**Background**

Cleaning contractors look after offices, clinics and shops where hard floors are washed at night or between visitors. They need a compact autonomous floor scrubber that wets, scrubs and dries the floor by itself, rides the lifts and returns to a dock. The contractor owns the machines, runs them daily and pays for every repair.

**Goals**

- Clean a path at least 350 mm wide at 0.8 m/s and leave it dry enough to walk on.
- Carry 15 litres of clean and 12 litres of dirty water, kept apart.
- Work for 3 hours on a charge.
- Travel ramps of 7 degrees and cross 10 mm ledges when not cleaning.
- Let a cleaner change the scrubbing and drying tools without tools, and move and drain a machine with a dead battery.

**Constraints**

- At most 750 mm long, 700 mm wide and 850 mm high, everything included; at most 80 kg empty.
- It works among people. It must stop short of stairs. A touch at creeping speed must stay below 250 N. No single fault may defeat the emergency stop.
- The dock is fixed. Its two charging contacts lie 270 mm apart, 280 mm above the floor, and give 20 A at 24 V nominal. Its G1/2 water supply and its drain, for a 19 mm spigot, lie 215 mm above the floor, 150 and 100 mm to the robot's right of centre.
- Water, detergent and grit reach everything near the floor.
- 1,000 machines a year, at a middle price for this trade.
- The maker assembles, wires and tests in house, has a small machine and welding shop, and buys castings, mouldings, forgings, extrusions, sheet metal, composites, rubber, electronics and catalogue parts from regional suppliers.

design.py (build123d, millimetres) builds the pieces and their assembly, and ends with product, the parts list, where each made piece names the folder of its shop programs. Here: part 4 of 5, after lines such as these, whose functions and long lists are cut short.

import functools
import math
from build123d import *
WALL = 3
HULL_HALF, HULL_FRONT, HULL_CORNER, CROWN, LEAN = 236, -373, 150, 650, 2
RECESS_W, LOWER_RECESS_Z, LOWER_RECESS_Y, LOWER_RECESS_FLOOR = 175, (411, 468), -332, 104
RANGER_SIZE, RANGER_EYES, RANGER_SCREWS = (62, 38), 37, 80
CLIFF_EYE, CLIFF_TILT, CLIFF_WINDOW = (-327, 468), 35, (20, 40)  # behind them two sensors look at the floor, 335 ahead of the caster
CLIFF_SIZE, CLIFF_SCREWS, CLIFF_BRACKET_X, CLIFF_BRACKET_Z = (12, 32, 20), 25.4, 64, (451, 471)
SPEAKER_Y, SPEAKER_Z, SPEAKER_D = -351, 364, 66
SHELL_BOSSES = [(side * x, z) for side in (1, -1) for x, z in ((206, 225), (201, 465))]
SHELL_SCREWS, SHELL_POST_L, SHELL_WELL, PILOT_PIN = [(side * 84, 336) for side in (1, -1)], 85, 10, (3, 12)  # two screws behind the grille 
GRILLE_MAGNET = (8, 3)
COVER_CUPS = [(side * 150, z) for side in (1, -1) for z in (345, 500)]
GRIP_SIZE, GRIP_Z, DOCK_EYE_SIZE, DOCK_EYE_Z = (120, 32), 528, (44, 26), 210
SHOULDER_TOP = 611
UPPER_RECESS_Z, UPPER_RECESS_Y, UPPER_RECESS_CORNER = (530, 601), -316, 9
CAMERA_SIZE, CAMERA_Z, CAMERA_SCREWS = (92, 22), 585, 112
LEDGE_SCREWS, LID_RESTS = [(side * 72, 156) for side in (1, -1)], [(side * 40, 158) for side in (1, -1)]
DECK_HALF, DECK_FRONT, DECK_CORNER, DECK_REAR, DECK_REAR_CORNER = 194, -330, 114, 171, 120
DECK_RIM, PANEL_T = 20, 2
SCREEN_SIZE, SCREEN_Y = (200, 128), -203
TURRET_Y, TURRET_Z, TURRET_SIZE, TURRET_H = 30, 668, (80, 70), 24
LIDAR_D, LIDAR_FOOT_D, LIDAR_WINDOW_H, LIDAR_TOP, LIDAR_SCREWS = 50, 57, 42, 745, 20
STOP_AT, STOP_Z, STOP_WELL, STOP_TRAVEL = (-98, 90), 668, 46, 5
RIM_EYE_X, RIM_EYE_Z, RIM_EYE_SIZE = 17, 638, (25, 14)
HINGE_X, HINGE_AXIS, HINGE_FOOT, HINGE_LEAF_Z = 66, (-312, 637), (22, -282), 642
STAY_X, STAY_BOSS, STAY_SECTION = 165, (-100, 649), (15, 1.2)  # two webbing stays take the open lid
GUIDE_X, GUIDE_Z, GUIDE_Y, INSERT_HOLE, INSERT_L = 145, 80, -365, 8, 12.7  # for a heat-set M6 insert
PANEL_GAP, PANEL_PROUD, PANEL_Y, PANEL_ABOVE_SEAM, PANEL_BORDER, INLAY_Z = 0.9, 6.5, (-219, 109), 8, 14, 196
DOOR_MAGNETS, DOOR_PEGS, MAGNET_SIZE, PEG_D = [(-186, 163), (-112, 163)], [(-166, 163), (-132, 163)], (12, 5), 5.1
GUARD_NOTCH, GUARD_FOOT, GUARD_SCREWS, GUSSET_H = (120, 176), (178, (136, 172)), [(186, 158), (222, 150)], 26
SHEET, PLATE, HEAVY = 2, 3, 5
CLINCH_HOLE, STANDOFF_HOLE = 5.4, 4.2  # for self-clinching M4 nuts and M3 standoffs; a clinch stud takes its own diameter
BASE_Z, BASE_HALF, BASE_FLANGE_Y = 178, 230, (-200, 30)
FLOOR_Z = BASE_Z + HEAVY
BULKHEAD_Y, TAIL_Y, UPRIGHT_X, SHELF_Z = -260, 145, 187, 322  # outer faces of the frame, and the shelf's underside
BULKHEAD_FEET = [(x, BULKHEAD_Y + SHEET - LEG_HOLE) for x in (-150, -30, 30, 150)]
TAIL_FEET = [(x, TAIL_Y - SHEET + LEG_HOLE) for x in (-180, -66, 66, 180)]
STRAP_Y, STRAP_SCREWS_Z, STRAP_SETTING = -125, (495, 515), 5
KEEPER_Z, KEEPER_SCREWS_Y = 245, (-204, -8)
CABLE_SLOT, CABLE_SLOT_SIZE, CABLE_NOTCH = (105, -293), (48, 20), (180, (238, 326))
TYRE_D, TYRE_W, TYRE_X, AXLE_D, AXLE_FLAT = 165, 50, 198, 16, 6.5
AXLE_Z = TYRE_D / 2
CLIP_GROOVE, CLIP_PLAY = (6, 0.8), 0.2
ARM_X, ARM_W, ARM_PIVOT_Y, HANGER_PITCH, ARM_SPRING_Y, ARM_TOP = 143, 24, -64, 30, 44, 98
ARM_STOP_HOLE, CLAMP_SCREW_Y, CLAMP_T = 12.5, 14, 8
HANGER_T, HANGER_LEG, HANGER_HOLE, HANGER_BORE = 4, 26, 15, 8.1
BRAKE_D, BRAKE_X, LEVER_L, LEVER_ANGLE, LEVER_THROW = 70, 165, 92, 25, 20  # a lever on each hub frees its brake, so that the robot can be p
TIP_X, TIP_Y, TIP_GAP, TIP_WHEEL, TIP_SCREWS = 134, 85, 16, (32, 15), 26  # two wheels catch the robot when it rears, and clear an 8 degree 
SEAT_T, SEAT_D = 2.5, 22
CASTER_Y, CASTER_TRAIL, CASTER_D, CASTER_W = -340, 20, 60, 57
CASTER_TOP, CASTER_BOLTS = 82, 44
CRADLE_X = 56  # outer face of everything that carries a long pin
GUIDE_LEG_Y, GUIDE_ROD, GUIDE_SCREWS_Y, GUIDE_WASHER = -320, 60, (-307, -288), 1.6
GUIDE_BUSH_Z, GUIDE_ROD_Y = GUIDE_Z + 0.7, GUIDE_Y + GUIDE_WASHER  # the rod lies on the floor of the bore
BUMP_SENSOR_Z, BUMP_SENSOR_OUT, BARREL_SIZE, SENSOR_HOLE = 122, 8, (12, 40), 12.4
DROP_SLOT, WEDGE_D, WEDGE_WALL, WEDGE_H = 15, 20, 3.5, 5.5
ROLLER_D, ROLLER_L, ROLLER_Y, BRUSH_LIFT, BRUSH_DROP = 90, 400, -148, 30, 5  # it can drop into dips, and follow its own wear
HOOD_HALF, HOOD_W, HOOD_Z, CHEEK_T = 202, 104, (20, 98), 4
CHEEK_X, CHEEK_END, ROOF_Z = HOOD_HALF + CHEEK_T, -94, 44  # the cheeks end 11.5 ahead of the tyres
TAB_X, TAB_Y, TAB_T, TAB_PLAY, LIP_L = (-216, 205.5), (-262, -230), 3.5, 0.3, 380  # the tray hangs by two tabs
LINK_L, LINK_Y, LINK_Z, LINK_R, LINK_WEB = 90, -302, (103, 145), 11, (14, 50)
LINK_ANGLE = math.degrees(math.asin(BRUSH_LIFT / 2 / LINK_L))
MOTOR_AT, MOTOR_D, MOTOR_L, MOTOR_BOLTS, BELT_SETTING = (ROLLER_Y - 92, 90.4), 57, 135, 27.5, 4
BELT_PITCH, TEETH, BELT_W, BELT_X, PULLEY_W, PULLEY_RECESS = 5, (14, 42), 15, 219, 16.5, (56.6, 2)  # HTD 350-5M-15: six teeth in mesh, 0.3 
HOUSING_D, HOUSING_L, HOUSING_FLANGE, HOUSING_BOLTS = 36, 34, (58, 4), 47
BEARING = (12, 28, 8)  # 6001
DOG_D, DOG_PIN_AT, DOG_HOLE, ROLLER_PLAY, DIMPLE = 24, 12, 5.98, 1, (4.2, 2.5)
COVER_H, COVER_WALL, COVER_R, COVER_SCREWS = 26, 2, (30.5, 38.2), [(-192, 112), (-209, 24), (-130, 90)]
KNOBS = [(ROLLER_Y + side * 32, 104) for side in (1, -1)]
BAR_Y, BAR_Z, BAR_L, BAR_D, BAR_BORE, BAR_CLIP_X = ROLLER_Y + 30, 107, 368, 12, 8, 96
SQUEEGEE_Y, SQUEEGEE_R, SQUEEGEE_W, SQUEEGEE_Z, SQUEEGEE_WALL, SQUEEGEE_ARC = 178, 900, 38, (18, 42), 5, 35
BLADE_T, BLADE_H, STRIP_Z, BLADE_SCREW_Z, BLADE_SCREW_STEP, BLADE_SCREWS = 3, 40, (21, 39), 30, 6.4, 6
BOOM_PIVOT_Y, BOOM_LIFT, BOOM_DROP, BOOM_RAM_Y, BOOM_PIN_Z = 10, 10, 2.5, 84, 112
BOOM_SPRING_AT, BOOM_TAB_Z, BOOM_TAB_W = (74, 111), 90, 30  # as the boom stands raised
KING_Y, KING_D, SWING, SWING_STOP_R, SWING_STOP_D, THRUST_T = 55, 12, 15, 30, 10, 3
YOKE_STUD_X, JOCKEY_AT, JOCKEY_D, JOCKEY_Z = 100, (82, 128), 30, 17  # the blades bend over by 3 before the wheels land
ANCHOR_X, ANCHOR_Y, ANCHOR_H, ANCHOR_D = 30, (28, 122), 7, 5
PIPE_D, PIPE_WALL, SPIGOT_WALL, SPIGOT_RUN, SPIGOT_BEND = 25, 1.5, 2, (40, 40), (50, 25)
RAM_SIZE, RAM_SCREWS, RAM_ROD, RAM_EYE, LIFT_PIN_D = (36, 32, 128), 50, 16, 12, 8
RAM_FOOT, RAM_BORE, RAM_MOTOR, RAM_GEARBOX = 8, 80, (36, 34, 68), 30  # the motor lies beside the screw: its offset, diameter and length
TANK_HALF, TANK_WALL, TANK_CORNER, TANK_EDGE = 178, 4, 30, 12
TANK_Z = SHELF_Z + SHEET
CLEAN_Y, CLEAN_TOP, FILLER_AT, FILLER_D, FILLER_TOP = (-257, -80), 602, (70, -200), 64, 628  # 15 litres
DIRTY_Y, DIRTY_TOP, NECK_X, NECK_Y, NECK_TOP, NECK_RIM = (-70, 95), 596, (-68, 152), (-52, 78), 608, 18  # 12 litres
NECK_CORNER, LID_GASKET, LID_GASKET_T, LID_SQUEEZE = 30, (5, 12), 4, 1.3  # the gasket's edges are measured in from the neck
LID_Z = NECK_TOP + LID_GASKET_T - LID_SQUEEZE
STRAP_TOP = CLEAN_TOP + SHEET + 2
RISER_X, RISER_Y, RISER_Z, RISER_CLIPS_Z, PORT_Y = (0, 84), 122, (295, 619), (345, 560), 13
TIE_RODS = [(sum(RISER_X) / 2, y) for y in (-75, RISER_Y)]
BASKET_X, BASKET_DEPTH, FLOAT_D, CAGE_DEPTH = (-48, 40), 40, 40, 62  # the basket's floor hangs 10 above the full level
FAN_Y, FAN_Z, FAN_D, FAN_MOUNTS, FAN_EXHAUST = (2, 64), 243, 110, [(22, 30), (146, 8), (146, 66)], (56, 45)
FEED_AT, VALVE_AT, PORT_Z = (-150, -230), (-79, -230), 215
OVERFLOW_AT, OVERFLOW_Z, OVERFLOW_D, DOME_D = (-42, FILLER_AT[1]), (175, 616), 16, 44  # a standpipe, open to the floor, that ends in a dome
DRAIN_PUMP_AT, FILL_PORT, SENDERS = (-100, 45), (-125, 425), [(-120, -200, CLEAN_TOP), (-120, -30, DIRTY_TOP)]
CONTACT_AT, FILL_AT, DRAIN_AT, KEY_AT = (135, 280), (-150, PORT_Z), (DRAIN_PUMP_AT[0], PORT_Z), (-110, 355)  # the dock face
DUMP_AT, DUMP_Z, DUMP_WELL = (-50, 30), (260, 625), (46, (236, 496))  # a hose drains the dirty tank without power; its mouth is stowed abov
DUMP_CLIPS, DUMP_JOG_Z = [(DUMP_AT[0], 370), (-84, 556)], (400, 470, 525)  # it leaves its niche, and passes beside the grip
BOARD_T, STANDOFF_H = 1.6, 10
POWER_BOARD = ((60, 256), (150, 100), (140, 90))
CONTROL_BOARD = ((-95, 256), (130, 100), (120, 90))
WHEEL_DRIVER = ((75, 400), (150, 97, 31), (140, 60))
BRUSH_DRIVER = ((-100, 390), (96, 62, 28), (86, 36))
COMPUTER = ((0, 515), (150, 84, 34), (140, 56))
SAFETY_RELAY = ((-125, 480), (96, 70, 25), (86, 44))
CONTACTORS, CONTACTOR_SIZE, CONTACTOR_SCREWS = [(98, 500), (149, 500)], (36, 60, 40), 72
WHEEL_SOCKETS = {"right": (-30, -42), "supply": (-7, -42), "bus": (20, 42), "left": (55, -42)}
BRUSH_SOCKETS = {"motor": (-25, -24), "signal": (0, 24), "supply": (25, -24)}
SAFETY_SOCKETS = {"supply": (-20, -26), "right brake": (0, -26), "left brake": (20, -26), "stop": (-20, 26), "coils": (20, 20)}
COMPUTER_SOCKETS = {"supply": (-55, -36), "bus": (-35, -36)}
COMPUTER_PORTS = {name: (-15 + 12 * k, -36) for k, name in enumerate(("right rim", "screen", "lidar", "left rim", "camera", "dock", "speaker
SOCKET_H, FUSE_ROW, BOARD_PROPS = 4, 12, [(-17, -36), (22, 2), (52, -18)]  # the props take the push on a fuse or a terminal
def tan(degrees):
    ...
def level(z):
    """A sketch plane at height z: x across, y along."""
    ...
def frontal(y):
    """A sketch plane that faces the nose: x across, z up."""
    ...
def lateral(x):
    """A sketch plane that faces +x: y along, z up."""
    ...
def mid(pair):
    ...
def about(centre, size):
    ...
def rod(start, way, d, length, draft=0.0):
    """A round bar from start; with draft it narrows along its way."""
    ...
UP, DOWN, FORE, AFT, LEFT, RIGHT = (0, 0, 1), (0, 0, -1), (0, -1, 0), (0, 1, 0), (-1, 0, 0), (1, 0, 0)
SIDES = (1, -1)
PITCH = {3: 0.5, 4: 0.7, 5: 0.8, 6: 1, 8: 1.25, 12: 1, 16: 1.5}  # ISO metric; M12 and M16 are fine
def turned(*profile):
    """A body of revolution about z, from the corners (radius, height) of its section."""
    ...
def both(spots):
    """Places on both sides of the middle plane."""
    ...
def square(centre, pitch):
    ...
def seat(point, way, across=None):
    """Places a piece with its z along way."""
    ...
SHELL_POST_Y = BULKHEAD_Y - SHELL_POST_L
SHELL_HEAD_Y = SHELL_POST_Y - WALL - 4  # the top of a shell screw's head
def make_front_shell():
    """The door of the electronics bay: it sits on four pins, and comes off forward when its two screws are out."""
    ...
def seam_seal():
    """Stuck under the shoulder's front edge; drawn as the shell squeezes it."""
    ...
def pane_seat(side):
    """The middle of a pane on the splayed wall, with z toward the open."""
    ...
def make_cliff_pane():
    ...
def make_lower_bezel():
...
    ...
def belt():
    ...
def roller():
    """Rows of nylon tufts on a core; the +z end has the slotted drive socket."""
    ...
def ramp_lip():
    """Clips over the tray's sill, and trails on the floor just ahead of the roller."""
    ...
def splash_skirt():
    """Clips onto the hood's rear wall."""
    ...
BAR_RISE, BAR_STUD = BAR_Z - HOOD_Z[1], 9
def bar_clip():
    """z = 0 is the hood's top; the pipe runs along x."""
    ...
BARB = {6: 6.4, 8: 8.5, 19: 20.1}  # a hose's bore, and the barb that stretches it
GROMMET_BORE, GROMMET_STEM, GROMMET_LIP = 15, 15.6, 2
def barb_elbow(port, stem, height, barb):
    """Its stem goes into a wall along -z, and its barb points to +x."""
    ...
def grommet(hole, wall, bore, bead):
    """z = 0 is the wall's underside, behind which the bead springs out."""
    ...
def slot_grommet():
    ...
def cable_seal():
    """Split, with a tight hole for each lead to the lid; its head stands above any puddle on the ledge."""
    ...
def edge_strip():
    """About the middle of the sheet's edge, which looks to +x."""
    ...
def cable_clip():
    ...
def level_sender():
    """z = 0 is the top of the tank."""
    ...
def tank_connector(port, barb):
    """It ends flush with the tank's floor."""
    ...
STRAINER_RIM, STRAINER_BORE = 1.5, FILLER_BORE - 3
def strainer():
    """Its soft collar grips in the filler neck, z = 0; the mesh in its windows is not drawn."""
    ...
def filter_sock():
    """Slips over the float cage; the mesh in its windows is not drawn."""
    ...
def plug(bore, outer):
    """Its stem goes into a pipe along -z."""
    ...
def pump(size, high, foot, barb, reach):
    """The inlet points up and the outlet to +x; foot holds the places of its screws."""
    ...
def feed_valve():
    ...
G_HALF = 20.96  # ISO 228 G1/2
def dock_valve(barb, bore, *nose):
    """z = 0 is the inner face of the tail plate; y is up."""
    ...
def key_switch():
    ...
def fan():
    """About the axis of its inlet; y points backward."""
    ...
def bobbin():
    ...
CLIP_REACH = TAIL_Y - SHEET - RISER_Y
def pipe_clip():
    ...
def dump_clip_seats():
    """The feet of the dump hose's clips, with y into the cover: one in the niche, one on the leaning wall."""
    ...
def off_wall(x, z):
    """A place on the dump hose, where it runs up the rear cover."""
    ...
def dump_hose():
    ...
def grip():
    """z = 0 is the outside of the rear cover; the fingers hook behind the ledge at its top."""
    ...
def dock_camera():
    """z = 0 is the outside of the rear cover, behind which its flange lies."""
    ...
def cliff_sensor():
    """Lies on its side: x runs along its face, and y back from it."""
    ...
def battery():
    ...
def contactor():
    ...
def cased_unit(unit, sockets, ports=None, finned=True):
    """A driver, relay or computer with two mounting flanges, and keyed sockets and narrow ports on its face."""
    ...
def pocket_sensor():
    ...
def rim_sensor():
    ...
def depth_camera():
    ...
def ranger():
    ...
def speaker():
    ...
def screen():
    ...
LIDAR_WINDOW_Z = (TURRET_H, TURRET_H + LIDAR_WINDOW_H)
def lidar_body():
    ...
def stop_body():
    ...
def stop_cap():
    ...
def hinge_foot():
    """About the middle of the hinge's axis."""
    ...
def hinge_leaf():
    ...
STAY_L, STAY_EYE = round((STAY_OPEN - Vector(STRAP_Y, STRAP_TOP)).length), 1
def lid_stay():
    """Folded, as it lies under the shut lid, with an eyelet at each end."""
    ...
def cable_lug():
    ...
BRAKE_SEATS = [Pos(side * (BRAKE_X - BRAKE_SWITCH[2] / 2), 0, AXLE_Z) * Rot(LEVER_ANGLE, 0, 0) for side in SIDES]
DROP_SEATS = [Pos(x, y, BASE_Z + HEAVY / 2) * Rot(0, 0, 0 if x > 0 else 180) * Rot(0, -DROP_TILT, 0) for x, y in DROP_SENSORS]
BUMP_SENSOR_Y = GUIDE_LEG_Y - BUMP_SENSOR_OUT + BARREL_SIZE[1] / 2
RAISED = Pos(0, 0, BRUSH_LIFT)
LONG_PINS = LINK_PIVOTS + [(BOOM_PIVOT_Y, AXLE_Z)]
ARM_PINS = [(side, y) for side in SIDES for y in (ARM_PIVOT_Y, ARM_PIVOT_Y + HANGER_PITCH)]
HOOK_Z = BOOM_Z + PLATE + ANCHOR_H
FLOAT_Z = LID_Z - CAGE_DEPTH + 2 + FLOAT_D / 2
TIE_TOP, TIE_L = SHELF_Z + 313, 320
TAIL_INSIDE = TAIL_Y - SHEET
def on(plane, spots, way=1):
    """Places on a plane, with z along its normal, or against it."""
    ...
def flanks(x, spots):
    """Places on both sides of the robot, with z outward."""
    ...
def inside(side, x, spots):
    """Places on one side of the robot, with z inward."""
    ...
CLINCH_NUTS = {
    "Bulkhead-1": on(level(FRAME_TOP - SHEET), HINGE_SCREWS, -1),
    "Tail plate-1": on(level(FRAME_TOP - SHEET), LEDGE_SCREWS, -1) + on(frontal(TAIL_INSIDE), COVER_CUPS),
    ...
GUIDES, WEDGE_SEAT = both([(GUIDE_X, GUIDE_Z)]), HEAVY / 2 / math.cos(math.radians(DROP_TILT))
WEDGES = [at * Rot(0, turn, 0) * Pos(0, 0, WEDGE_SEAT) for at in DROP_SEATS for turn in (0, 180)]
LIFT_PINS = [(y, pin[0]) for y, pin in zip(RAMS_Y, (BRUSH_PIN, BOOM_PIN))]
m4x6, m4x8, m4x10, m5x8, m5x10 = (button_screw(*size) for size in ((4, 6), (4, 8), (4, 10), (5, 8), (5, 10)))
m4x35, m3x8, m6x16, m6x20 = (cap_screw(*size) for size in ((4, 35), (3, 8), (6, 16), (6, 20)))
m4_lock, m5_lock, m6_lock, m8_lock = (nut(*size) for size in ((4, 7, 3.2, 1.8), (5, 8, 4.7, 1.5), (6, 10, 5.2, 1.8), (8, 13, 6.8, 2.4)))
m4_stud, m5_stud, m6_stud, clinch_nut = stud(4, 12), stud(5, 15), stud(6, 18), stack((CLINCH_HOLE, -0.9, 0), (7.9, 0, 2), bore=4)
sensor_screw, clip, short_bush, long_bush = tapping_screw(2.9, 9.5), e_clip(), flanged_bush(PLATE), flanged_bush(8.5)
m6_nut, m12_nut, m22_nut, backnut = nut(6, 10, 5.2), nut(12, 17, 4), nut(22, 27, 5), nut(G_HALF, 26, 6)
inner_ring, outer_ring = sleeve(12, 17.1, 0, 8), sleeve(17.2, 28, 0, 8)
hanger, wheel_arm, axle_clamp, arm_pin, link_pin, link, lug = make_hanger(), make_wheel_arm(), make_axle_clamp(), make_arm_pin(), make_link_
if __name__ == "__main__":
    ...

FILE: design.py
    spring_seat, wheel_spring, brush_spring, bumper_spring, centring_spring = make_spring_seat(), make_wheel_spring(), make_brush_spring(), make_bumper_spring(), make_centring_spring()
    guide_bracket, guide_bush, thrust_bush, end_plug, rail, keeper, keeper_pad = make_guide_bracket(), make_guide_bush(), make_thrust_bush(), make_end_plug(), make_battery_rail(), make_keeper(), make_keeper_pad()
    duct, riser, insulator, contact, inlay, post = make_duct(), make_riser(), make_insulator(), make_contact(), make_inlay(), make_turret_post()
    stator, rotor, rubber, case = hub_stator(), hub_rotor(), tyre(), ram_case()
    caster_wheel, fork, jockey, anchor, collar = wheel(CASTER_D, 23, 8.1), jockey_fork(), wheel(JOCKEY_D, 12, 5.1), spring_anchor(), sleeve(LIFT_PIN_D, 18, 0, 9)
    barrel, mount, riser_clip, pillar, foot, leaf, lug_end = stack((BARREL_SIZE[0], *about(0, BARREL_SIZE[1]))), bobbin(), pipe_clip(), sleeve(3, STANDOFF_HOLE, 0, SHEET + STANDOFF_H), hinge_foot(), hinge_leaf(), cable_lug()
    guide_rod, wide_washer, tie_rod = shoulder_screw(8, GUIDE_ROD, 6, 11, 13, 5.5), sleeve(6.4, 18, 0, GUIDE_WASHER), turned(*shank(6, TIE_L), (0, 0))
    pipe_grommet, tank_grommet, base_grommet, strip, hub_clip = grommet(GROMMET_D, HEAVY, PIPE_D - 0.6, 2.5), grommet(BUSHED_PORT, TANK_WALL, GROMMET_BORE, 1), slot_grommet(), edge_strip(), cable_clip()
    probe, thumb_nut, stay = level_sender(), stack((12, 0, 7.8), (24, 7.8, 13.8), bore=6), lid_stay()
    insert, washer, rest, eye = sleeve(6, INSERT_HOLE, -INSERT_L, 0), sleeve(6.4, 14, 0, 1.5), turned((0, -3), (4.2, -3), (5, 0), (0, 0)), stack((16, -5, 1))
    pocket_eye, rim_eye, cliff_eye, pane, breaker = pocket_sensor(), rim_sensor(), cliff_sensor(), make_cliff_pane(), contactor()
    lever, tip_leg, tip_wheel, tip_axle = brake_lever(), make_tip_leg(), wheel(*TIP_WHEEL, 8.1), shoulder_screw(8, 16, 6, 13, 13, 5.5)
    boom_spring, hinge_strap, drip_clip, outlet = make_boom_spring(), make_hinge_strap(), bar_clip(), tank_connector(DRAIN_PORT, BARB[19])
    m5x12, m3x14, boss_screw, magnet = button_screw(5, 12), cap_screw(3, 14), tapping_screw(4.2, 13), stack((MAGNET_SIZE[0], 0, MAGNET_SIZE[1]))
    lever_switch, wedge, riser_collar, guide_screw, pilot_pin = brake_switch(), make_sensor_wedge(), make_riser_collar(), button_screw(6, 16), stud(*PILOT_PIN)
    shell_post = hexagon(7, 0, SHELL_POST_L).cut(rod((0, 0, 0), UP, 4, 12), rod((0, 0, SHELL_POST_L), DOWN, 4, 12))
    shell_screw, grille_magnet = cap_screw(4, 10), stack((GRILLE_MAGNET[0], 0, GRILLE_MAGNET[1]))

    axles = flanks(0, [(0, AXLE_Z)])
    shaft, motor = (RAISED * lateral(0).location * Pos(*at) for at in (ROLLER_AT, MOTOR_AT))
    seats = on(level(BASE_Z), TOP_SEATS, -1) + on(level(ARM_TOP), TOP_SEATS[::2]) + on(level(HOOD_Z[1] + BRUSH_LIFT), TOP_SEATS[1::2]) + on(level(BASE_Z), BOOM_SEATS, -1) + on(level(BOOM_TAB_Z), BOOM_SEATS)
    cliff_seats = [lateral(side * (CLIFF_BRACKET_X + CLIFF_SIZE[0] / 2) - CLIFF_SIZE[0] / 2).location * Pos(CLIFF_EYE) * Rot(0, 0, -CLIFF_TILT) for side in SIDES]
    bulkhead, tail, tail_inside = frontal(BULKHEAD_Y), frontal(TAIL_Y), frontal(TAIL_INSIDE)
    camera, range_finder = frontal(UPPER_RECESS_Y).location * Pos(0, CAMERA_Z), frontal(LOWER_RECESS_Y).location * Pos(0, mid(LOWER_RECESS_Z))
    inlay_seat = panel_plane(PANEL_PROUD - PANEL_T)
    far_inlay_seat = Plane(Vector(-inlay_seat.origin.X, 0, 0) + Vector(-inlay_seat.z_dir.X, 0, inlay_seat.z_dir.Z) * PANEL_T, x_dir=AFT, z_dir=(1, 0, -tan(LEAN)))

    assembly = Compound(children=[
        # frame
        make_base_plate(),  # Base plate-1
        make_bulkhead(),  # Bulkhead-1
        make_tail_plate(),  # Tail plate-1
        make_left_upright(),  # Left upright-1
        make_right_upright(),  # Right upright-1
        make_shelf(),  # Shelf-1
        make_cradle(),  # Cradle-1
        *[at * clinch_nut for places in CLINCH_NUTS.values() for at in places],  # Clinch nut
        *[at * m5x8 for at in on(level(BASE_Z - PLATE), CRADLE_SCREWS, -1)],  # Cradle screw
        *[at * m5x8 for at in on(level(FLOOR_Z + SHEET), RAIL_SCREWS + UPRIGHT_FEET + BULKHEAD_FEET + TAIL_FEET)],  # Foot screw
        *[at * m4x6 for at in on(bulkhead, FRONT_BOLTS) + on(tail, REAR_BOLTS, -1)],  # Frame screw
        *[at * m4x6 for at in flanks(UPRIGHT_X, SHELF_SCREWS)],  # Shelf screw
        *[at * base_grommet for at in on(level(BASE_Z), both([CABLE_SLOT]))],  # Slot grommet
        *[Pos(side * CABLE_NOTCH[0], BULKHEAD_Y + SHEET / 2, mid(CABLE_NOTCH[1])) * Rot(0, 0, 90 - 90 * side) * strip for side in SIDES],  # Edge strip
        *[at * hub_clip for at in on(level(BASE_Z), HUB_CLIPS)],  # Cable clip
        # drive wheels
        *[Pos(side * x, y, BASE_Z) * Rot(0, 0, 90 - 90 * side * way) * hanger for side, x, way, y in HANGER_FACES],  # Hanger
        *[at * m5x10 for at in on(level(BASE_Z - HANGER_T), HANGER_SCREWS, -1)],  # Hanger screw
        *[seat((side * ARM_X, 0, AXLE_Z), RIGHT, AFT) * wheel_arm for side in SIDES],  # Wheel arm
        *[seat((side * ARM_X + way * ARM_W / 2, ARM_PIVOT_Y, AXLE_Z), (way, 0, 0)) * long_bush for side in SIDES for way in SIDES],  # Arm bush
        *[seat((side * ARM_X, y, AXLE_Z), RIGHT) * arm_pin for side, y in ARM_PINS],  # Arm pin
        *[seat((side * ARM_X + way * (ARM_GRIP / 2 + CLIP_PLAY + 0.05), y, AXLE_Z), (way, 0, 0), UP) * clip for side, y in ARM_PINS for way in SIDES],  # Arm clip
        *[at * stator for at in axles],  # Hub stator
        *[at * rotor for at in axles],  # Hub rotor
        *[at * rubber for at in axles],  # Tyre
        *[at * Rot(0, 0, turn) * lever for at, turn in zip(axles, (LEVER_ANGLE, 180 - LEVER_ANGLE))],  # Brake lever
        *[at * lever_switch for at in BRAKE_SEATS],  # Brake switch
        *[Pos(side * ARM_X, 0, AXLE_Z - AXLE_FLAT) * axle_clamp for side in SIDES],  # Axle clamp
        *[at * m6x20 for at in on(level(AXLE_Z - AXLE_FLAT - CLAMP_T), both([(ARM_X, y) for y in about(0, 2 * CLAMP_SCREW_Y)]), -1)],  # Clamp screw
        *[at * spring_seat for at in seats],  # Spring seat
        *[at * m5x8 for at in on(level(BASE_Z - SEAT_T), TOP_SEATS + BOOM_SEATS, -1)],  # Seat screw
        *[at * m5x10 for at in on(level(ARM_TOP + SEAT_T), TOP_SEATS[::2])],  # Arm screw
        *[at * wheel_spring for at in on(level(ARM_TOP + SEAT_T), TOP_SEATS[::2])],  # Wheel spring
        # caster
        Pos(0, CASTER_Y) * caster_plate(),  # Caster plate-1
        Pos(0, CASTER_Y) * caster_fork(),  # Caster fork-1
        *[at * caster_wheel for at in flanks(15.8, [(CASTER_Y + CASTER_TRAIL, CASTER_D / 2)])],  # Caster wheel
        *[at * m6x16 for at in on(level(CASTER_TOP + PLATE), CASTER_SCREWS)],  # Caster screw
        *[at * m6_lock for at in on(level(CASTER_TOP - 4), CASTER_SCREWS, -1)],  # Caster nut
        # anti-tip wheels
        *[Pos(side * TIP_X, TIP_Y, BASE_Z) * Rot(0, 0, 90 - 90 * side) * tip_leg for side in SIDES],  # Tip leg
        *[at * m5x10 for at in on(level(BASE_Z - HEAVY), TIP_BOLTS, -1)],  # Tip screw
        *[at * tip_wheel for at in flanks(TIP_X + 8, [(TIP_Y, TIP_Z)])],  # Tip wheel
        *[at * tip_axle for at in flanks(TIP_X, [(TIP_Y, TIP_Z)])],  # Tip axle
        *[at * m6_lock for side in SIDES for at in inside(side, TIP_X - HEAVY, [(TIP_Y, TIP_Z)])],  # Tip nut
        # bumper
        make_bumper(),  # Bumper-1
        *[seat((side * GUIDE_X, GUIDE_LEG_Y, GUIDE_BUSH_Z), LEFT, UP) * guide_bracket for side in SIDES],  # Guide bracket
        *[at * guide_screw for at in on(level(FLOOR_Z), GUIDE_BOLTS)],  # Bracket screw
        *[at * guide_bush for at in on(frontal(GUIDE_LEG_Y), both([(GUIDE_X, GUIDE_BUSH_Z)]), -1)],  # Guide bush
        *[at * insert for at in on(frontal(GUIDE_Y), GUIDES, -1)],  # Bumper insert
        *[at * wide_washer for at in on(frontal(GUIDE_Y), GUIDES, -1)],  # Guide washer
        *[at * guide_rod for at in on(frontal(GUIDE_ROD_Y), GUIDES, -1)],  # Guide rod
        *[at * bumper_spring for at in on(frontal(GUIDE_ROD_Y), GUIDES, -1)],  # Bumper spring
        *[at * barrel for at in on(frontal(BUMP_SENSOR_Y), both([(GUIDE_X, BUMP_SENSOR_Z)]), -1)],  # Bumper switch
        *[at * barrel for at in DROP_SEATS],  # Drop sensor
        *[at * wedge for at in WEDGES],  # Sensor wedge
        *[at * m12_nut for at in on(frontal(GUIDE_LEG_Y), both([(GUIDE_X, BUMP_SENSOR_Z)])) + [at * Pos(0, 0, WEDGE_H) for at in WEDGES]],  # Sensor nut
        *[pocket_wall(side).location * pocket_eye for side in SIDES],  # Pocket sensor
        # lifts
        *[Pos(0, y, FLOOR_Z) * case for y in RAMS_Y],  # Actuator case
        Pos(0, *LIFT_PINS[0]) * slotted_rod(),  # Slotted rod-1
        Pos(0, *LIFT_PINS[1]) * ram_rod(),  # Actuator rod-1
        *[at * m5x12 for at in on(level(BASE_Z), RAM_BOLTS, -1)],  # Actuator screw
        *[seat((-60, *at), RIGHT) * dowel(LIFT_PIN_D, 120) for at in LIFT_PINS],  # Lift pin
        *[seat((side * RAM_EYE / 2, *at), (side, 0, 0)) * collar for at in LIFT_PINS for side in SIDES],  # Pin collar
        *[Pos(0, LINK_Y, z) * Rot(LINK_ANGLE, 0, 0) * link for z in LINK_Z],  # Link
        *[seat((side * half, *at), (side, 0, 0)) * short_bush for at, half in zip(LONG_PINS, [LINK_HALF] * 4 + [BOOM_HALF]) for side in SIDES],  # Link bush
        *[seat((0, y, z), RIGHT) * link_pin for y, z in LONG_PINS],  # Link pin
        *[seat((side * (CRADLE_X + CLIP_PLAY + 0.05), y, z), (side, 0, 0), UP) * clip for y, z in LONG_PINS for side in SIDES],  # Link clip
        *[at * brush_spring for at in on(level(HOOD_Z[1] + BRUSH_LIFT + SEAT_T), TOP_SEATS[1::2])],  # Brush spring
        *[at * boom_spring for at in on(level(BOOM_TAB_Z + SEAT_T), BOOM_SEATS)],  # Boom spring
        # brush deck
        RAISED * make_hood(),  # Hood-1
        *[RAISED * lateral(x).location * lug for x in (CRADLE_X - PLATE, -CRADLE_X)],  # Lug
        RAISED * lateral(HOOD_HALF).location * make_drive_cheek(),  # Drive cheek-1
        RAISED * lateral(-CHEEK_X).location * make_idler_cheek(),  # Idler cheek-1
        RAISED * lateral(-CHEEK_X - PLATE).location * make_retainer(),  # Retainer-1
        *[RAISED * at * m6_stud for at in on(lateral(-HOOD_HALF), KNOBS, -1)],  # Retainer stud
        *[RAISED * at * thumb_nut for at in on(lateral(-CHEEK_X - PLATE), KNOBS, -1)],  # Retainer nut
        *[at * m5_stud for at in on(level(HOOD_Z[1] + BRUSH_LIFT - SHEET), TOP_SEATS[1::2]) + on(level(BOOM_TAB_Z - PLATE), BOOM_SEATS)],  # Seat stud
        *[at * Pos(0, 0, SEAT_T) * m5_lock for at in seats[6:8] + seats[10:]],  # Seat nut
        shaft * Pos(0, 0, HOUSING_X) * Rot(0, 180, 0) * make_bearing_housing(),  # Bearing housing-1
        *[RAISED * at * m4x8 for at in on(lateral(HOUSING_X), HOUSING_SCREWS)],  # Housing screw
        *[shaft * Pos(0, 0, x) * outer_ring for x in (HOUSING_X - BEARING[2], INNER_BEARING_X, IDLER_SEAT - CHEEK_X)],  # Bearing outer ring
        *[shaft * Pos(0, 0, x) * inner_ring for x in (HOUSING_X - BEARING[2], INNER_BEARING_X, IDLER_SEAT - CHEEK_X)],  # Bearing inner ring
        shaft * Pos(0, 0, INNER_BEARING_X + BEARING[2]) * sleeve(12.2, 16, 0, SPACER_L),  # Bearing spacer-1
        shaft * Pos(0, 0, HOUSING_X - HOUSING_L) * sleeve(15, BEARING[1], 0, SEAL_W),  # Lip seal-1
        shaft * Pos(0, 0, SPINDLE_X[0]) * make_spindle(),  # Spindle-1
        shaft * seat((0, -18, SPINDLE_X[0] + DOG_PIN_AT), AFT) * dowel(6, 36),  # Drive pin-1
        shaft * roller(),  # Roller-1
        shaft * Pos(0, 0, -ROLLER_L / 2) * make_idler_hub(),  # Idler hub-1

        shaft * Pos(0, 0, -CHEEK_X) * make_idler_sleeve(),  # Idler sleeve-1
        shaft * Pos(0, 0, IDLER_SEAT + BEARING[2] - CHEEK_X) * sleeve(6.4, 17, 0, 1.6),  # Idler washer-1
        shaft * Pos(0, 0, IDLER_SEAT + BEARING[2] - CHEEK_X + 1.6) * cap_screw(6, 35),  # Idler screw-1
        shaft * Pos(0, 0, -CHEEK_X - PLATE) * Rot(180, 0, 0) * m6_lock,  # Idler nut-1
        motor * Pos(0, 0, HOOD_HALF) * brush_motor(),  # Brush motor-1
        motor * Pos(0, 0, HOOD_HALF) * brush_rotor(),  # Brush rotor-1
        *[RAISED * at * m4x10 for at in on(lateral(CHEEK_X), MOTOR_SCREWS)],  # Motor screw
        motor * Pos(0, 0, BELT_X) * Rot(0, 0, -90) * pulley(TEETH[0], PULLEY_R[0], 8, True),  # Motor pulley-1
        shaft * Pos(0, 0, BELT_X) * Rot(0, 0, -90) * pulley(TEETH[1], PULLEY_R[1], 12, False),  # Roller pulley-1
        motor * seat((0, -MOTOR_FLAT - 5, BELT_X), FORE) * turned(*shank(4, 5), (0, 0)),  # Motor set screw-1
        shaft * seat((0, DIMPLE_AT[1] + DIMPLE[1] - 0.9 - 8, BELT_X), FORE) * turned(*shank(4, 8), (0, 0)),  # Spindle set screw-1
        RAISED * lateral(BELT_X).location * belt(),  # Belt-1
        RAISED * lateral(CHEEK_X).location * make_belt_cover(),  # Belt cover-1
        *[RAISED * at * m4x6 for at in on(lateral(CHEEK_X + 2.5), COVER_SCREWS)],  # Belt cover screw
        RAISED * make_debris_tray(),  # Debris tray-1
        RAISED * ramp_lip(),  # Ramp lip-1
        RAISED * splash_skirt(),  # Splash skirt-1
        RAISED * seat((0, BAR_Y, BAR_Z), RIGHT, AFT) * make_water_bar(),  # Water bar-1
        *[RAISED * at * drip_clip for at in on(level(HOOD_Z[1]), BAR_CLIPS)],  # Bar clip
        *[RAISED * at * m4_lock for at in on(level(HOOD_Z[1] - SHEET), BAR_CLIPS, -1)],  # Bar nut
        RAISED * seat((BAR_L / 2, BAR_Y, BAR_Z), RIGHT) * plug(BARB[8], BAR_D),  # Bar plug-1
        RAISED * seat((-BAR_L / 2, BAR_Y, BAR_Z), LEFT, FORE) * barb_elbow(BAR_BORE - 0.1, 6, 6, BARB[6]),  # Bar elbow-1
        # squeegee
        TILTED * make_boom(),  # Boom-1
        TILTED * make_yoke(),  # Yoke-1
        *[TILTED * at * thrust_bush for at in on(level(BOOM_Z), [(0, KING_Y)], -1) + on(level(SQUEEGEE_Z[1] - THRUST_T), [(0, KING_Y)])],  # Thrust bush
        TILTED * Pos(0, KING_Y, BOOM_Z) * make_king_pin(),  # King pin-1
        TILTED * seat((0, KING_Y - SWING_STOP_R, BOOM_Z), DOWN) * shoulder_screw(SWING_STOP_D, 10, 8, 13, 16, 7),  # Swing stop-1
        *[TILTED * Pos(0, y, BOOM_Z + PLATE) * m8_lock for y in (KING_Y, KING_Y - SWING_STOP_R)],  # Boom nut
        *[TILTED * Pos(side * ANCHOR_X, y, z) * anchor for y, z in zip(ANCHOR_Y, (BOOM_Z + PLATE, YOKE_TOP)) for side in SIDES],  # Spring anchor
        *[TILTED * seat((side * ANCHOR_X, ANCHOR_Y[0] + ANCHOR_D / 2, HOOK_Z), AFT) * centring_spring for side in SIDES],  # Centring spring
        TILTED * make_squeegee_body(),  # Squeegee body-1
        *[TILTED * at * m6_stud for at in on(level(SQUEEGEE_Z[1] - SQUEEGEE_WALL), YOKE_STUDS)],  # Yoke stud
        *[TILTED * at * thumb_nut for at in on(level(YOKE_TOP), YOKE_STUDS)],  # Yoke nut
        TILTED * make_spigot(),  # Spigot-1
        TILTED * make_front_blade(),  # Front blade-1
        TILTED * make_rear_blade(),  # Rear blade-1
        TILTED * make_front_strip(),  # Front strip-1
        TILTED * make_rear_strip(),  # Rear strip-1
        *[TILTED * radial(angle) * seat((0, way * (STRIP_FACE + SHEET), BLADE_SCREW_Z), (0, way, 0)) * m4x10 for way in (-1, 1) for angle in BLADE_ANGLES],  # Blade screw
        *[TILTED * radial(side * (SQUEEGEE_ARC / 2 - 0.2)) * lateral(-PLUG_T / 2).location * end_plug for side in SIDES],  # End plug
        *[TILTED * Pos(*at) * fork for at in both([JOCKEY_AT])],  # Support fork
        *[TILTED * seat((*at, JOCKEY_Z), RIGHT) * jockey for at in both([JOCKEY_AT])],  # Support wheel
        *[TILTED * Pos(*at, YOKE_TOP) * m8_lock for at in both([JOCKEY_AT])],  # Support nut
        TILTED * make_left_guard(),  # Left guard-1
        TILTED * make_right_guard(),  # Right guard-1
        *[TILTED * at * m4x8 for at in on(level(SQUEEGEE_Z[1] + WALL), both(GUARD_SCREWS))],  # Guard screw
        # battery
        battery(),  # Battery-1
        *[Pos(0, y, FLOOR_Z) * Rot(0, 0, 90 - 90 * way) * rail for y, way in RAIL_FACES],  # Battery rail
        *[at * keeper for at in flanks(UPRIGHT_X, [(mid(KEEPER_SCREWS_Y), KEEPER_Z)])],  # Keeper
        *[at * keeper_pad for at in flanks(UPRIGHT_X - 10, [(mid(KEEPER_SCREWS_Y), KEEPER_Z)])],  # Keeper pad
        *[at * m4x8 for at in flanks(UPRIGHT_X + PLATE, KEEPER_SCREWS)],  # Keeper screw
        # clean water
        make_clean_tank(),  # Clean tank-1
        Pos(*FILLER_AT, FILLER_TOP) * strainer(),  # Strainer-1
        Pos(*FILLER_AT, FILLER_TOP + STRAINER_RIM) * (stack((STRAINER_BORE + 1, -9, 0), (60, 0, 7), bore=2) - stack((STRAINER_BORE - 5, -9, 4))),  # Filler plug-1
        Pos(*OVERFLOW_AT, OVERFLOW_Z[0]) * make_overflow_pipe(),  # Overflow pipe-1
        make_tank_strap(),  # Tank strap-1
        Pos(0, STRAP_Y, CLEAN_TOP - 1) * make_strap_pad(),  # Strap pad-1
        *[at * m4x6 for at in flanks(UPRIGHT_X, STRAP_SCREWS)],  # Strap screw
        *[at * Pos(0, 0, -TANK_WALL) * tank_grommet for at in (*map(Pos, SENDERS), seat((-TANK_HALF, *FILL_PORT), LEFT), seat((*OVERFLOW_AT, TANK_Z), DOWN))],  # Tank grommet
        *[Pos(at) * probe for at in SENDERS],  # Level sender
        seat((*FEED_AT, TANK_Z), DOWN) * tank_connector(FEED_PORT, BARB[6]),  # Feed connector-1
        pipe([(*FEED_AT, FLOOR_Z + 64), (*FEED_AT, TANK_Z - 8)], 0, 9, 6),  # Feed hose-1
        Pos(*FEED_AT, FLOOR_Z) * pump(40, 60, [(x - FEED_AT[0], y - FEED_AT[1]) for x, y in PUMP_SCREWS[:2]], BARB[6], 36),  # Feed pump-1
        pipe([(FEED_AT[0] + 23, FEED_AT[1], PORT_Z), (VALVE_AT[0] - 16, VALVE_AT[1], PORT_Z)], 0, 9, 6),  # Pump hose-1
        Pos(*VALVE_AT, FLOOR_Z) * feed_valve(),  # Feed valve-1
        *[at * m4x8 for at in on(level(FLOOR_Z + 3), PUMP_SCREWS + VALVE_SCREWS)],  # Pump screw
        seat((-TANK_HALF - GROMMET_LIP, *FILL_PORT), LEFT, AFT) * barb_elbow(GROMMET_STEM, 12, 19, BARB[8]),  # Fill elbow-1
        pipe([(-199, FILL_PORT[0] + 11, FILL_PORT[1]), (-199, -30, FILL_PORT[1]), (-199, -30, PORT_Z), (-199, 25, PORT_Z), (FILL_AT[0], 72, PORT_Z), (FILL_AT[0], TAIL_INSIDE - 33, PORT_Z)], 36, 12, 8),  # Fill hose-1
        seat((FILL_AT[0], TAIL_INSIDE, FILL_AT[1]), AFT, LEFT) * dock_valve(BARB[8], 5.5, (G_HALF, 0, 56)),  # Fill coupling-1
        *[at * backnut for at in on(tail, [FILL_AT, DRAIN_AT], -1)],  # Backnut
        # dirty water and air
        make_recovery_tank(),  # Recovery tank-1
        Pos(0, 0, NECK_TOP - LID_SQUEEZE) * make_lid_gasket(),  # Lid gasket-1
        make_tank_lid(),  # Tank lid-1
        *[Pos(x, mid((PORT_Y, RISER_Y)), LID_Z + HEAVY) * duct for x in RISER_X],  # Duct
        *[Pos(x, RISER_Y, LID_Z) * pipe_grommet for x in RISER_X],  # Pipe grommet
        make_basket(),  # Basket-1
        Pos(RISER_X[1], PORT_Y, LID_Z) * make_float_cage(),  # Float cage-1
        Pos(RISER_X[1], PORT_Y, LID_Z) * filter_sock(),  # Air filter-1
        Pos(RISER_X[1], PORT_Y, FLOAT_Z) * Sphere(FLOAT_D / 2),  # Float ball-1
        *[Pos(*at, TIE_TOP) * tie_rod for at in TIE_RODS],  # Tie rod
        *[at * m6_nut for at in on(level(TANK_Z), TIE_RODS) + on(level(SHELF_Z), TIE_RODS, -1)],  # Tie nut
        *[at * m6_lock for at in on(level(LID_Z - 7), TIE_RODS)],  # Stop nut
        *[at * thumb_nut for at in on(level(LID_Z + HEAVY), TIE_RODS)],  # Lid nut
        *[Pos(x, RISER_Y, RISER_Z[0]) * riser for x in RISER_X],  # Riser
        *[at * riser_collar for at in on(level(TANK_Z), [(x, RISER_Y) for x in RISER_X])],  # Riser collar
        *[at * riser_clip for at in [Pos(x, RISER_Y, z) for x, z in RISER_CLIPS] + [at * Pos(0, -CLIP_REACH) for at in dump_clip_seats()]],  # Pipe clip
        *[at * m4x8 for at in on(tail, RISER_CLIPS, -1) + [at * seat((0, WALL, 0), AFT) for at in dump_clip_seats()]],  # Clip screw
        Pos(RISER_X[1], 0, FAN_Z) * fan(),  # Fan-1
        pipe([(RISER_X[1], FAN_Y[1] + 6, FAN_Z), (RISER_X[1], RISER_Y, FAN_Z), (RISER_X[1], RISER_Y, RISER_Z[0] + 14)], 30, PIPE_D + 6, PIPE_D - 1.3),  # Fan elbow-1
        Pos(*FAN_EXHAUST, BASE_Z) * sleeve(28, 42, -32, -3),  # Silencer-1
        *[at * mount for at in on(level(FLOOR_Z), FAN_MOUNTS)],  # Fan mount
        *[at * m4x8 for at in on(level(FLOOR_Z + 18), FAN_MOUNTS)],  # Fan screw
        *[at * outlet for at in on(level(TANK_Z), [DRAIN_PUMP_AT, DUMP_AT], -1)],  # Drain connector
        pipe([(*DRAIN_PUMP_AT, FLOOR_Z + 72), (*DRAIN_PUMP_AT, TANK_Z - 8)], 0, 25, 19),  # Drain hose-1
        Pos(*DRAIN_PUMP_AT, FLOOR_Z) * Rot(0, 0, 90) * pump(56, 68, [(y - DRAIN_PUMP_AT[1], DRAIN_PUMP_AT[0] - x) for x, y in PUMP_SCREWS[2:]], BARB[19], 45),  # Drain pump-1
        pipe([(DRAIN_AT[0], DRAIN_PUMP_AT[1] + 31, PORT_Z), (DRAIN_AT[0], TAIL_INSIDE - 33, PORT_Z)], 0, 25, 19),  # Outlet hose-1
        seat((DRAIN_AT[0], TAIL_INSIDE, DRAIN_AT[1]), AFT, LEFT) * dock_valve(BARB[19], 15, (G_HALF, 0, 14), (19, 14, 54)),  # Drain valve-1
        dump_hose(),  # Dump hose-1
        Pos(off_wall(DUMP_CLIPS[1][0], DUMP_Z[1])) * Rot(LEAN, 0, 0) * plug(BARB[19], 28),  # Dump plug-1
        # charging and electronics
        *[at * insulator for at in on(tail, CONTACTS, -1)],  # Insulator
        *[at * contact for at in on(frontal(TAIL_Y + INSULATOR_L), CONTACTS, -1)],  # Contact
        *[at * sleeve(6.4, 22, 0, 8) for at in on(tail_inside, CONTACTS)],  # Contact spacer
        *[at * Rot(0, 0, 90 * side) * lug_end for side, at in zip(SIDES, on(frontal(TAIL_INSIDE - 8), CONTACTS))],  # Cable lug
        *[at * washer for at in on(frontal(TAIL_INSIDE - 9), CONTACTS)],  # Contact washer
        *[at * cap_screw(6, 60) for at in on(frontal(TAIL_INSIDE - 10.5), CONTACTS)],  # Contact screw
        on(tail, [KEY_AT], -1)[0] * key_switch(),  # Key switch-1
        *[at * m22_nut for at in on(tail_inside, [KEY_AT]) + on(level(STOP_Z - WALL), [STOP_AT], -1)],  # Switch nut
        *[at * pillar for at in on(frontal(BULKHEAD_Y + SHEET), BOARD_SCREWS)],  # Standoff
        on(frontal(BULKHEAD_Y - STANDOFF_H), [POWER_BOARD[0]])[0] * make_power_board(),  # Power board-1
        on(frontal(BULKHEAD_Y - STANDOFF_H), [CONTROL_BOARD[0]])[0] * make_control_board(),  # Control board-1
        *[on(bulkhead, [POWER_BOARD[0]])[0] * Pos(at) * stack((10, 0, STANDOFF_H)) for at in BOARD_PROPS],  # Board prop
        *[at * m3x8 for at in on(frontal(BULKHEAD_Y - STANDOFF_H - BOARD_T), BOARD_SCREWS)],  # Board screw
        on(bulkhead, [WHEEL_DRIVER[0]])[0] * cased_unit(WHEEL_DRIVER, WHEEL_SOCKETS),  # Wheel driver-1
        on(bulkhead, [BRUSH_DRIVER[0]])[0] * cased_unit(BRUSH_DRIVER, BRUSH_SOCKETS),  # Brush driver-1
        on(bulkhead, [COMPUTER[0]])[0] * cased_unit(COMPUTER, COMPUTER_SOCKETS, COMPUTER_PORTS),  # Computer-1
        on(bulkhead, [SAFETY_RELAY[0]])[0] * cased_unit(SAFETY_RELAY, SAFETY_SOCKETS, finned=False),  # Safety relay-1
        *[at * breaker for at in on(bulkhead, CONTACTORS)],  # Contactor
        make_cliff_bracket(),  # Cliff bracket-1
        *[at * cliff_eye for at in cliff_seats],  # Cliff sensor
        *[at * m3x14 for at in flanks(CLIFF_BRACKET_X + CLIFF_SIZE[0], [cliff_spot(*hole) for hole in CLIFF_HOLES])],  # Cliff screw
        *[at * m4_stud for at in on(frontal(BULKHEAD_Y + SHEET), UNIT_SCREWS + CLIFF_STUDS + SHELL_SCREWS)],  # Unit stud
        *[at * m4_lock for at in on(frontal(BULKHEAD_Y - 3.5), UNIT_SCREWS) + on(frontal(BULKHEAD_Y - SHEET), CLIFF_STUDS)],  # Unit nut
        # skin
        make_front_shell(),  # Front shell-1
        *[at * pilot_pin for at in on(frontal(BULKHEAD_Y + SHEET), SHELL_BOSSES)],  # Shell pin
        *[at * shell_post for at in on(bulkhead, SHELL_SCREWS)],  # Shell post
        *[at * shell_screw for at in on(frontal(SHELL_POST_Y - WALL), SHELL_SCREWS)],  # Shell screw
        make_lower_bezel(),  # Lower bezel-1
        *[pane_seat(side).location * pane for side in SIDES],  # Cliff pane
        make_grille(),  # Grille-1
        *[at * grille_magnet for at in on(frontal(SHELL_HEAD_Y), SHELL_SCREWS)],  # Grille magnet
        make_label(),  # Label-1
        frontal(SPEAKER_Y).location * Pos(0, SPEAKER_Z) * speaker(),  # Loudspeaker-1
        range_finder * ranger(),  # Range sensor-1
        *[range_finder * Pos(x, 2) * eye for x in about(0, RANGER_EYES)],  # Range transducer
        make_shoulder(),  # Shoulder-1
        seam_seal(),  # Seam seal-1
        cable_seal(),  # Cable seal-1
        make_upper_bezel(),  # Upper bezel-1
        camera * depth_camera(),  # Depth camera-1
        *[at * Pos(x, 0, -13) * Rot(180, 0, 0) * sensor_screw for at, pitch in ((range_finder, RANGER_SCREWS), (camera, CAMERA_SCREWS)) for x in about(0, pitch)],  # Sensor screw
        *[at * m4x8 for at in on(level(SHOULDER_TOP), LEDGE_SCREWS)],  # Ledge screw
        *[at * rest for at in on(level(SHOULDER_TOP), LID_RESTS, -1)],  # Lid rest
        make_rear_cover(),  # Rear cover-1
        rear_wall(GRIP_Z).location * grip(),  # Grip-1
        rear_wall(DOCK_EYE_Z).location * dock_camera(),  # Dock camera-1
        *[at * m4x8 for at in on(frontal(TAIL_Y + WALL), COVER_CUPS, -1)],  # Cover screw
        make_left_panel(),  # Left panel-1
        make_right_panel(),  # Right panel-1
        *[plane.location * inlay for plane in (inlay_seat, far_inlay_seat)],  # Inlay
        *[seat((side * (x + WALL), y, z), (side, 0, 0)) * m4x8 for side in SIDES for x, y, z in PANEL_CUPS[side]],  # Panel screw
        make_brush_door(),  # Brush door-1
        *[at * magnet for at in on(lateral(-BASE_HALF), DOOR_MAGNETS, -1)],  # Door magnet
        # lid
        *[Pos(side * HINGE_X, *HINGE_AXIS) * foot for side in SIDES],  # Hinge foot
        *[Pos(side * HINGE_X, *HINGE_AXIS) * leaf for side in SIDES],  # Hinge leaf
        *[at * m4x10 for at in on(level(SHOULDER_TOP + 2.5), HINGE_SCREWS)],  # Hinge screw
        make_deck(),  # Deck-1
        *[at * m4x10 for at in on(level(HINGE_LEAF_Z + WALL), LID_SCREWS)],  # Deck screw
        *[Pos(side * HINGE_X, 0, HINGE_LEAF_Z - PLATE) * hinge_strap for side in SIDES],  # Hinge strap
        *[at * boss_screw for at in on(level(HINGE_LEAF_Z - PLATE), HINGE_BOSSES, -1)],  # Boss screw
        *[Pos(side * STAY_X, 0) * stay for side in SIDES],  # Lid stay
        *[at * m4_stud for at in on(level(STRAP_TOP - SHEET), STAY_STUDS)],  # Stay stud
        *[at * m4_lock for at in on(level(STRAP_TOP + STAY_SECTION[1] + STAY_EYE), STAY_STUDS)],  # Stay nut
        *[at * boss_screw for at in on(level(STAY_BOSS[1] - STAY_SECTION[1] - STAY_EYE), both([(STAY_X, STAY_BOSS[0])]), -1)],  # Stay screw
        deck_top(-PANEL_T).location * make_deck_panel(),  # Deck panel-1
        deck_top(-PANEL_T).location * Pos(0, along_deck(SCREEN_Y)) * screen(),  # Screen-1
        *[at * rim_eye for at in on(frontal(DECK_FRONT + 1.2), both([(RIM_EYE_X, RIM_EYE_Z)]))],  # Rim sensor
        Pos(0, TURRET_Y, TURRET_Z) * lidar_body(),  # Lidar body-1
        Pos(0, TURRET_Y, TURRET_Z) * sleeve(LIDAR_D - 6, LIDAR_D, *LIDAR_WINDOW_Z),  # Lidar window-1
        *[at * m3x8 for at in on(level(TURRET_Z - WALL), LIDAR_BOLTS, -1)],  # Lidar screw
        Pos(0, TURRET_Y, TURRET_Z) * make_turret_base(),  # Turret base-1
        *[at * post for at in on(level(TURRET_Z + TURRET_H), POSTS)],  # Turret post
        Pos(0, TURRET_Y, TURRET_Z + LIDAR_WINDOW_Z[1] - 1) * make_turret_cap(),  # Turret cap-1
        *[at * m4x35 for at in on(level(TURRET_Z - WALL), POSTS, -1)],  # Post screw
        *[at * button_screw(4, 16) for at in on(level(TURRET_Z + LIDAR_WINDOW_Z[1] + 9), POSTS)],  # Cap screw
        Pos(*STOP_AT, STOP_Z) * stop_body(),  # Stop switch-1
        Pos(*STOP_AT, STOP_Z) * stop_cap(),  # Stop button-1
    ])

    GREY, BLACK, BLUE, FRAME = "#3e3f42 plastic", "#161617 plastic", "#4a8bd4 plastic", "black paint"
    STEEL, STAINLESS, ALLOY, ACETAL = "mild steel S235", "stainless steel 304", "aluminium 6061-T6", "acetal (POM)"

    def made(material, finish, *names, **more):
        return {name: {"folder": name.lower().replace(" ", "_"), "material": material, "finish": finish, **more} for name in names}

    def standard(size, *names, finish="stainless steel"):
        return {name: {"bought": size, "finish": finish} for name in names}

    def unit(what, finish, grams, *threads, **more):
        return {"bought": what, "finish": finish, "grams": grams, **({"threads": list(threads)} if threads else {}), **more}

    def thread(d, start, end, male=False, pitch=None):
        return {"male": male, "d": d, "pitch": pitch or PITCH[d], "from": list(start), "to": list(end)}

    def n(name, *numbers):
        """Copies by number: a list of them, or the first and the last."""
        return [f"{name}-{k}" for k in (range(numbers[0], numbers[1] + 1) if len(numbers) == 2 else numbers[0] if numbers else [1])]

    def put(copies, way=UP, travel=40, **more):
        return {"put": copies if isinstance(copies, list) else [copies], "from": [round(v, 4) for v in way], "travel": travel, **more}

    def first(*copies):
        return {"put": list(copies)}

    def group(name, way, travel, *steps):
        return [{"group": name, "steps": [s for step in steps for s in (step if isinstance(step, list) else [step])]}, put("@" + name, way, travel)]

    def tilted(way):
        return tuple(Vector(way).rotate(Axis.X, BOOM_LIFT))

    def hinge(name, base, body, at, axis=RIGHT, **more):
        return {"name": name, "type": "hinge", "on": base, "moves": body, "at": list(at), "axis": list(axis), **more}

    def slide(name, base, body, at, axis, travel, **more):
        return {"name": name, "type": "slide", "on": base, "moves": body, "at": list(at), "axis": list(axis), "range": travel, **more}

    HUB = "6.5 inch brushless hub servo motor 24 V 150 W 5.5 N m with 1024-line encoder and spring-applied 8 N m brake with hand release and its two-contact monitoring switch, IP54"
    CASTER, JOCKEY = "twin-wheel swivel caster 60 mm, plate fitting, 60 kg", "fixed caster 30 mm with M8 stem"
    RAM = "self-locking linear actuator 24 V 400 N, 50 mm stroke, motor beside the screw, with adjustable end switches and Hall feedback"
    MOTOR, HINGE = "brushless motor 57 x 135 mm 24 V 210 W 2000 rpm 1 N m with Hall sensors, IP54", "concealed torque hinge 3.5 N m"  # two hold the lid's 5 N m
    LIDAR, STOP = "lidar 360 degrees 25 m, 12 V 4 W, Ethernet", "latching emergency stop switch 22 mm, two NC contacts, 24 V 3 A"
    RANGER, BARREL = "two-head ultrasonic range sensor 5 V", "photoelectric sensor M12 with settable background suppression, 24 V"
    barrel_thread = thread(12, (0, 0, 20), (0, 0, -20), True, 1)

    pieces = {
        **made("ABS", GREY, "Front shell", "Rear cover", "Shoulder", "Deck", "Grille"),
        **made("ABS", "#2c2d2f plastic", "Bumper", "Left guard", "Right guard", "Upper bezel"),
        **made("ABS", "#6b6d71 plastic", "Left panel", "Right panel", "Brush door"),
        **made("ABS", BLACK, "Lower bezel", "Belt cover", "Duct", "Float cage"),
        **made("PP", "grey plastic", "Basket", "Debris tray"),
        **made("HDPE", "#dfe6ea plastic", "Clean tank"),
        **made("HDPE", "#70757a plastic", "Recovery tank"),
        **made("acrylic", BLUE, "Deck panel", "Inlay"),
        **made("acrylic", "#070708 plastic", "Cliff pane"),  # passes infrared
        **made("PVC", "grey plastic", "Riser", "Riser collar", "Overflow pipe", "Water bar"),
        **made(STEEL, FRAME, "Base plate", "Bulkhead", "Tail plate", "Left upright", "Right upright", "Shelf", "Tank strap", "Battery rail", "Keeper", "Cradle", "Hanger", "Tip leg"),
        **made(STEEL, "zinc steel", "Axle clamp", "Link", "Hinge strap", "Cliff bracket"),
        **made(STAINLESS, "stainless steel", "Hood", "Lug", "Drive cheek", "Idler cheek", "Retainer", "Yoke", "Boom", "Front strip", "Rear strip"),
        **made("stainless steel 303", "stainless steel", "Arm pin", "Link pin", "King pin", "Spindle", "Idler sleeve"),
        **made(STAINLESS, "stainless steel", "Wheel spring", "Brush spring", "Boom spring", "Bumper spring", "Centring spring"),
        **made(ALLOY, "aluminium", "Wheel arm", "Guide bracket", "Sensor wedge"),
        **made("aluminium 5052-H32", "black anodised aluminium", "Tank lid"),
        **made(ALLOY, "black anodised aluminium", "Bearing housing", "Idler hub", "Turret base", "Turret cap", "Turret post"),
        **made("aluminium 6063-T6", "black anodised aluminium", "Squeegee body", "Spigot"),
        **made(ACETAL, BLACK, "Spring seat", "Guide bush", "Thrust bush", "Insulator"),
        **made("brass C360", "nickel", "Contact"),
        **made("rubber NR", "black rubber", "Front blade", "Rear blade"),
        **made("rubber EPDM", "black rubber", "End plug"),
        **made("foam", "black foam", "Keeper pad", "Strap pad", "Lid gasket"),  # closed-cell EPDM
        **made("FR4", "green", "Power board", "Control board"),
        # Threads without a lock nut carry a nylon patch or threadlocker.
        **standard("ISO7380 M4x6", "Frame screw", "Shelf screw", "Strap screw", "Belt cover screw"),
        **standard("ISO7380 M4x8", "Housing screw", "Guard screw", "Clip screw", "Fan screw", "Keeper screw", "Pump screw", "Ledge screw", "Cover screw", "Panel screw"),
        **standard("ISO7380 M4x10", "Blade screw", "Motor screw", "Hinge screw", "Deck screw"),
        **standard("ISO7380 M4x16", "Cap screw", finish="blackened steel"),
        **standard("ISO7380 M5x8", "Foot screw", "Cradle screw", "Seat screw"),
        **standard("ISO7380 M5x10", "Arm screw", "Hanger screw", "Tip screw"),
        **standard("ISO7380 M5x12", "Actuator screw"),
        **standard("ISO7380 M6x16", "Bracket screw"),
        **standard("ISO4762 M3x8", "Board screw", "Lidar screw"),
        **standard("ISO4762 M3x14", "Cliff screw"),
        **standard("ISO4762 M4x10", "Shell screw", finish="zinc steel"),
        **standard("ISO4762 M4x35", "Post screw"),
        **standard("ISO4762 M6x16", "Caster screw"),
        **standard("ISO4762 M6x20", "Clamp screw"),
        **standard("ISO4762 M6x35", "Idler screw"),
        **standard("ISO4762 M6x60", "Contact screw"),
        **standard("ISO4026 M4x5", "Motor set screw"),
        **standard("ISO4026 M4x8", "Spindle set screw"),
        **standard("TAPPING 2.9x9.5", "Sensor screw"),
        **standard("TAPPING 4.2x13", "Stay screw", "Boss screw"),
        **standard("CLINCH M4", "Clinch nut", finish="zinc steel"),
        **standard("STANDOFF M3x12", "Standoff", finish="zinc steel"),
        **standard("STUD M3x12", "Shell pin"),
        **standard("STUD M4x12", "Unit stud", "Stay stud"),
        **standard("STUD M5x15", "Seat stud"),
        **standard("STUD M6x18", "Retainer stud", "Yoke stud"),
        **standard("ISO4032 M6", "Tie nut"),
        **standard("ISO10511 M4", "Unit nut", "Bar nut", "Stay nut"),
        **standard("ISO7040 M5", "Seat nut"),
        **standard("ISO7040 M6", "Idler nut", "Caster nut", "Tip nut", "Stop nut"),
        **standard("ISO7040 M8", "Boom nut", "Support nut"),
        **standard("DIN466 M6", "Lid nut", "Retainer nut", "Yoke nut"),
        **standard("DIN6799 6", "Arm clip", "Link clip"),
        **standard("ISO2338 6x36", "Drive pin"),
        **standard("ISO2338 8x120", "Lift pin"),
        **standard(f"ROD M6x{TIE_L}", "Tie rod"),
        **standard("MAGNET 12x5", "Door magnet", finish="nickel"),
        **standard("MAGNET 8x3", "Grille magnet", finish="nickel"),
        **standard("BEARING 6001", "Bearing outer ring", "Bearing inner ring"),
        **standard("FOOT 10x3", "Lid rest", finish="black rubber"),
        "Hub stator": unit(HUB, "steel", 1800),
        "Hub rotor": unit(HUB, "aluminium", 950),
        "Tyre": unit(HUB, "black rubber", 550),
        "Brake lever": unit(HUB, "zinc steel", 40),
        "Brake switch": unit(HUB, BLACK, 6),
        "Caster plate": unit(CASTER, "zinc steel", 140),
        "Caster fork": unit(CASTER, "zinc steel", 190),
        "Caster wheel": unit(CASTER, "#232324 plastic", 70),
        "Support fork": unit(JOCKEY, "stainless steel", 35, thread(8, (0, 0, SQUEEGEE_Z[1]), (0, 0, SQUEEGEE_Z[1] + 14), True)),
        "Support wheel": unit(JOCKEY, "grey plastic", 10),
        "Tip wheel": unit("nylon roller 32 x 15, bore 8, 50 kg", "white plastic", 13, material="PA6"),
        "Tip axle": unit("shoulder screw ISO 7379 8 x 16, M6", "stainless steel", 14, thread(6, (0, 0, 0), (0, 0, -13), True)),
        "Arm bush": unit("flanged PTFE-lined stainless bush 8 x 10 x 9.5", "stainless steel", 2.5),
        "Link bush": unit("flanged plain bearing 8 x 10 x 4", "grey plastic", 0.3, material=ACETAL),
        "Guide rod": unit("shoulder screw ISO 7379 8 x 60, M6", "stainless steel", 30, thread(6, (0, 0, 0), (0, 0, -11), True)),
        "Bumper insert": unit("heat-set insert M6 x 12.7, 8.7 over its knurls, for a hole of 8", "brass", 3, thread(6, (0, 0, 0), (0, 0, -INSERT_L))),
        "Guide washer": unit("wide washer ISO 7093 6.4 x 18 x 1.6", "stainless steel", 2.8),
        "Swing stop": unit("shoulder screw ISO 7379 10 x 10, M8", "stainless steel", 20, thread(8, (0, 0, 0), (0, 0, -13), True)),
        "Spring anchor": unit("headed spring anchor pin M3, 5 x 20", "stainless steel", 5, thread(3, (0, 0, 0), (0, 0, -PLATE), True)),
        "Pin collar": unit("slit clamp collar 8 x 18 x 9 with its screw", "stainless steel", 13),
        "Actuator case": unit(RAM, BLACK, 560, *(thread(5, (x, 0, 0), (x, 0, RAM_FOOT)) for x in about(0, RAM_SCREWS))),
        "Actuator rod": unit(RAM, "stainless steel", 80),
        "Slotted rod": unit(RAM, "stainless steel", 75),
        "Brush motor": unit(MOTOR, "black paint", 1130, *(thread(4, (*at, 0), (*at, -8)) for at in square((0, 0), (MOTOR_BOLTS, MOTOR_BOLTS)))),
        "Brush rotor": unit(MOTOR, "steel", 370),
        "Motor pulley": unit("timing pulley HTD 5M for a 15 mm belt, 14 teeth, bore 8, with flanges", "aluminium", 15, thread(4, (4, 0, 0), (PULLEY_R[0], 0, 0))),
        "Roller pulley": unit("timing pulley HTD 5M for a 15 mm belt, 42 teeth, bore 12, recessed, without flanges", "aluminium", 125, thread(4, (6, 0, 0), (PULLEY_R[1], 0, 0))),
        "Belt": unit("timing belt HTD 350-5M-15", "black rubber", 20, material="rubber"),
        "Lip seal": unit("radial shaft seal 15 x 28 x 7", "black rubber", 6, material="rubber NBR"),
        "Roller": unit("cylindrical scrub brush 90 x 400, nylon tufts on a slotted PP core", "#24477e plastic", 750),
        "Idler washer": unit("wide washer 6.4 x 17 x 1.6", "stainless steel", 2.5),
        "Bearing spacer": unit("spacer ring 12 x 16 x 10", "stainless steel", 7),
        "Bar elbow": unit("spigot elbow for a bore of 8, with 6 mm barb", "grey plastic", 2, material="PVC"),
        "Bar plug": unit("pull-out rubber plug for a bore of 8", "black rubber", 1, material="rubber EPDM"),
        "Bar clip": unit("spring clip for 12 mm pipe, with M4 stud", BLACK, 3, thread(4, (0, 0, 0), (0, 0, -BAR_STUD), True)),
        "Ramp lip": unit(f"clip-on lip profile for 2.5 mm walls, {LIP_L} long", "black rubber", 40, material="rubber EPDM"),
        "Splash skirt": unit(f"clip-on skirt profile for 2 mm sheet, {ROLLER_L} long", "black rubber", 30, material="rubber EPDM"),
        "Battery": unit("LiFePO4 battery 25.6 V 50 Ah with management board, protection, 60 A fuse, thermistor, CAN and a keyed 120 A socket, IP65", "#22313f plastic", 11000),
        "Filler plug": unit("vented tank plug 41 mm", BLACK, 25, material="TPE"),
        "Level sender": unit("push-in reed-chain level sender 245 mm, 0 to 190 ohm", "white plastic", 45),
        "Tank grommet": unit("tank grommet 15 x 20", "black rubber", 2, material="rubber EPDM"),
        "Strainer": unit("lift-out filler strainer 44 x 80 with 0.3 mm mesh", "white plastic", 14, material="TPE"),
        "Feed connector": unit("spin-weld tank outlet with 6 mm barb", "white plastic", 4, material="HDPE"),
        "Feed pump": unit("diaphragm pump 24 V 8 W, 50 to 400 mL/min", BLACK, 230),
        "Feed valve": unit("solenoid valve 24 V 4 W, normally closed, 6 mm barbs", "white plastic", 90),
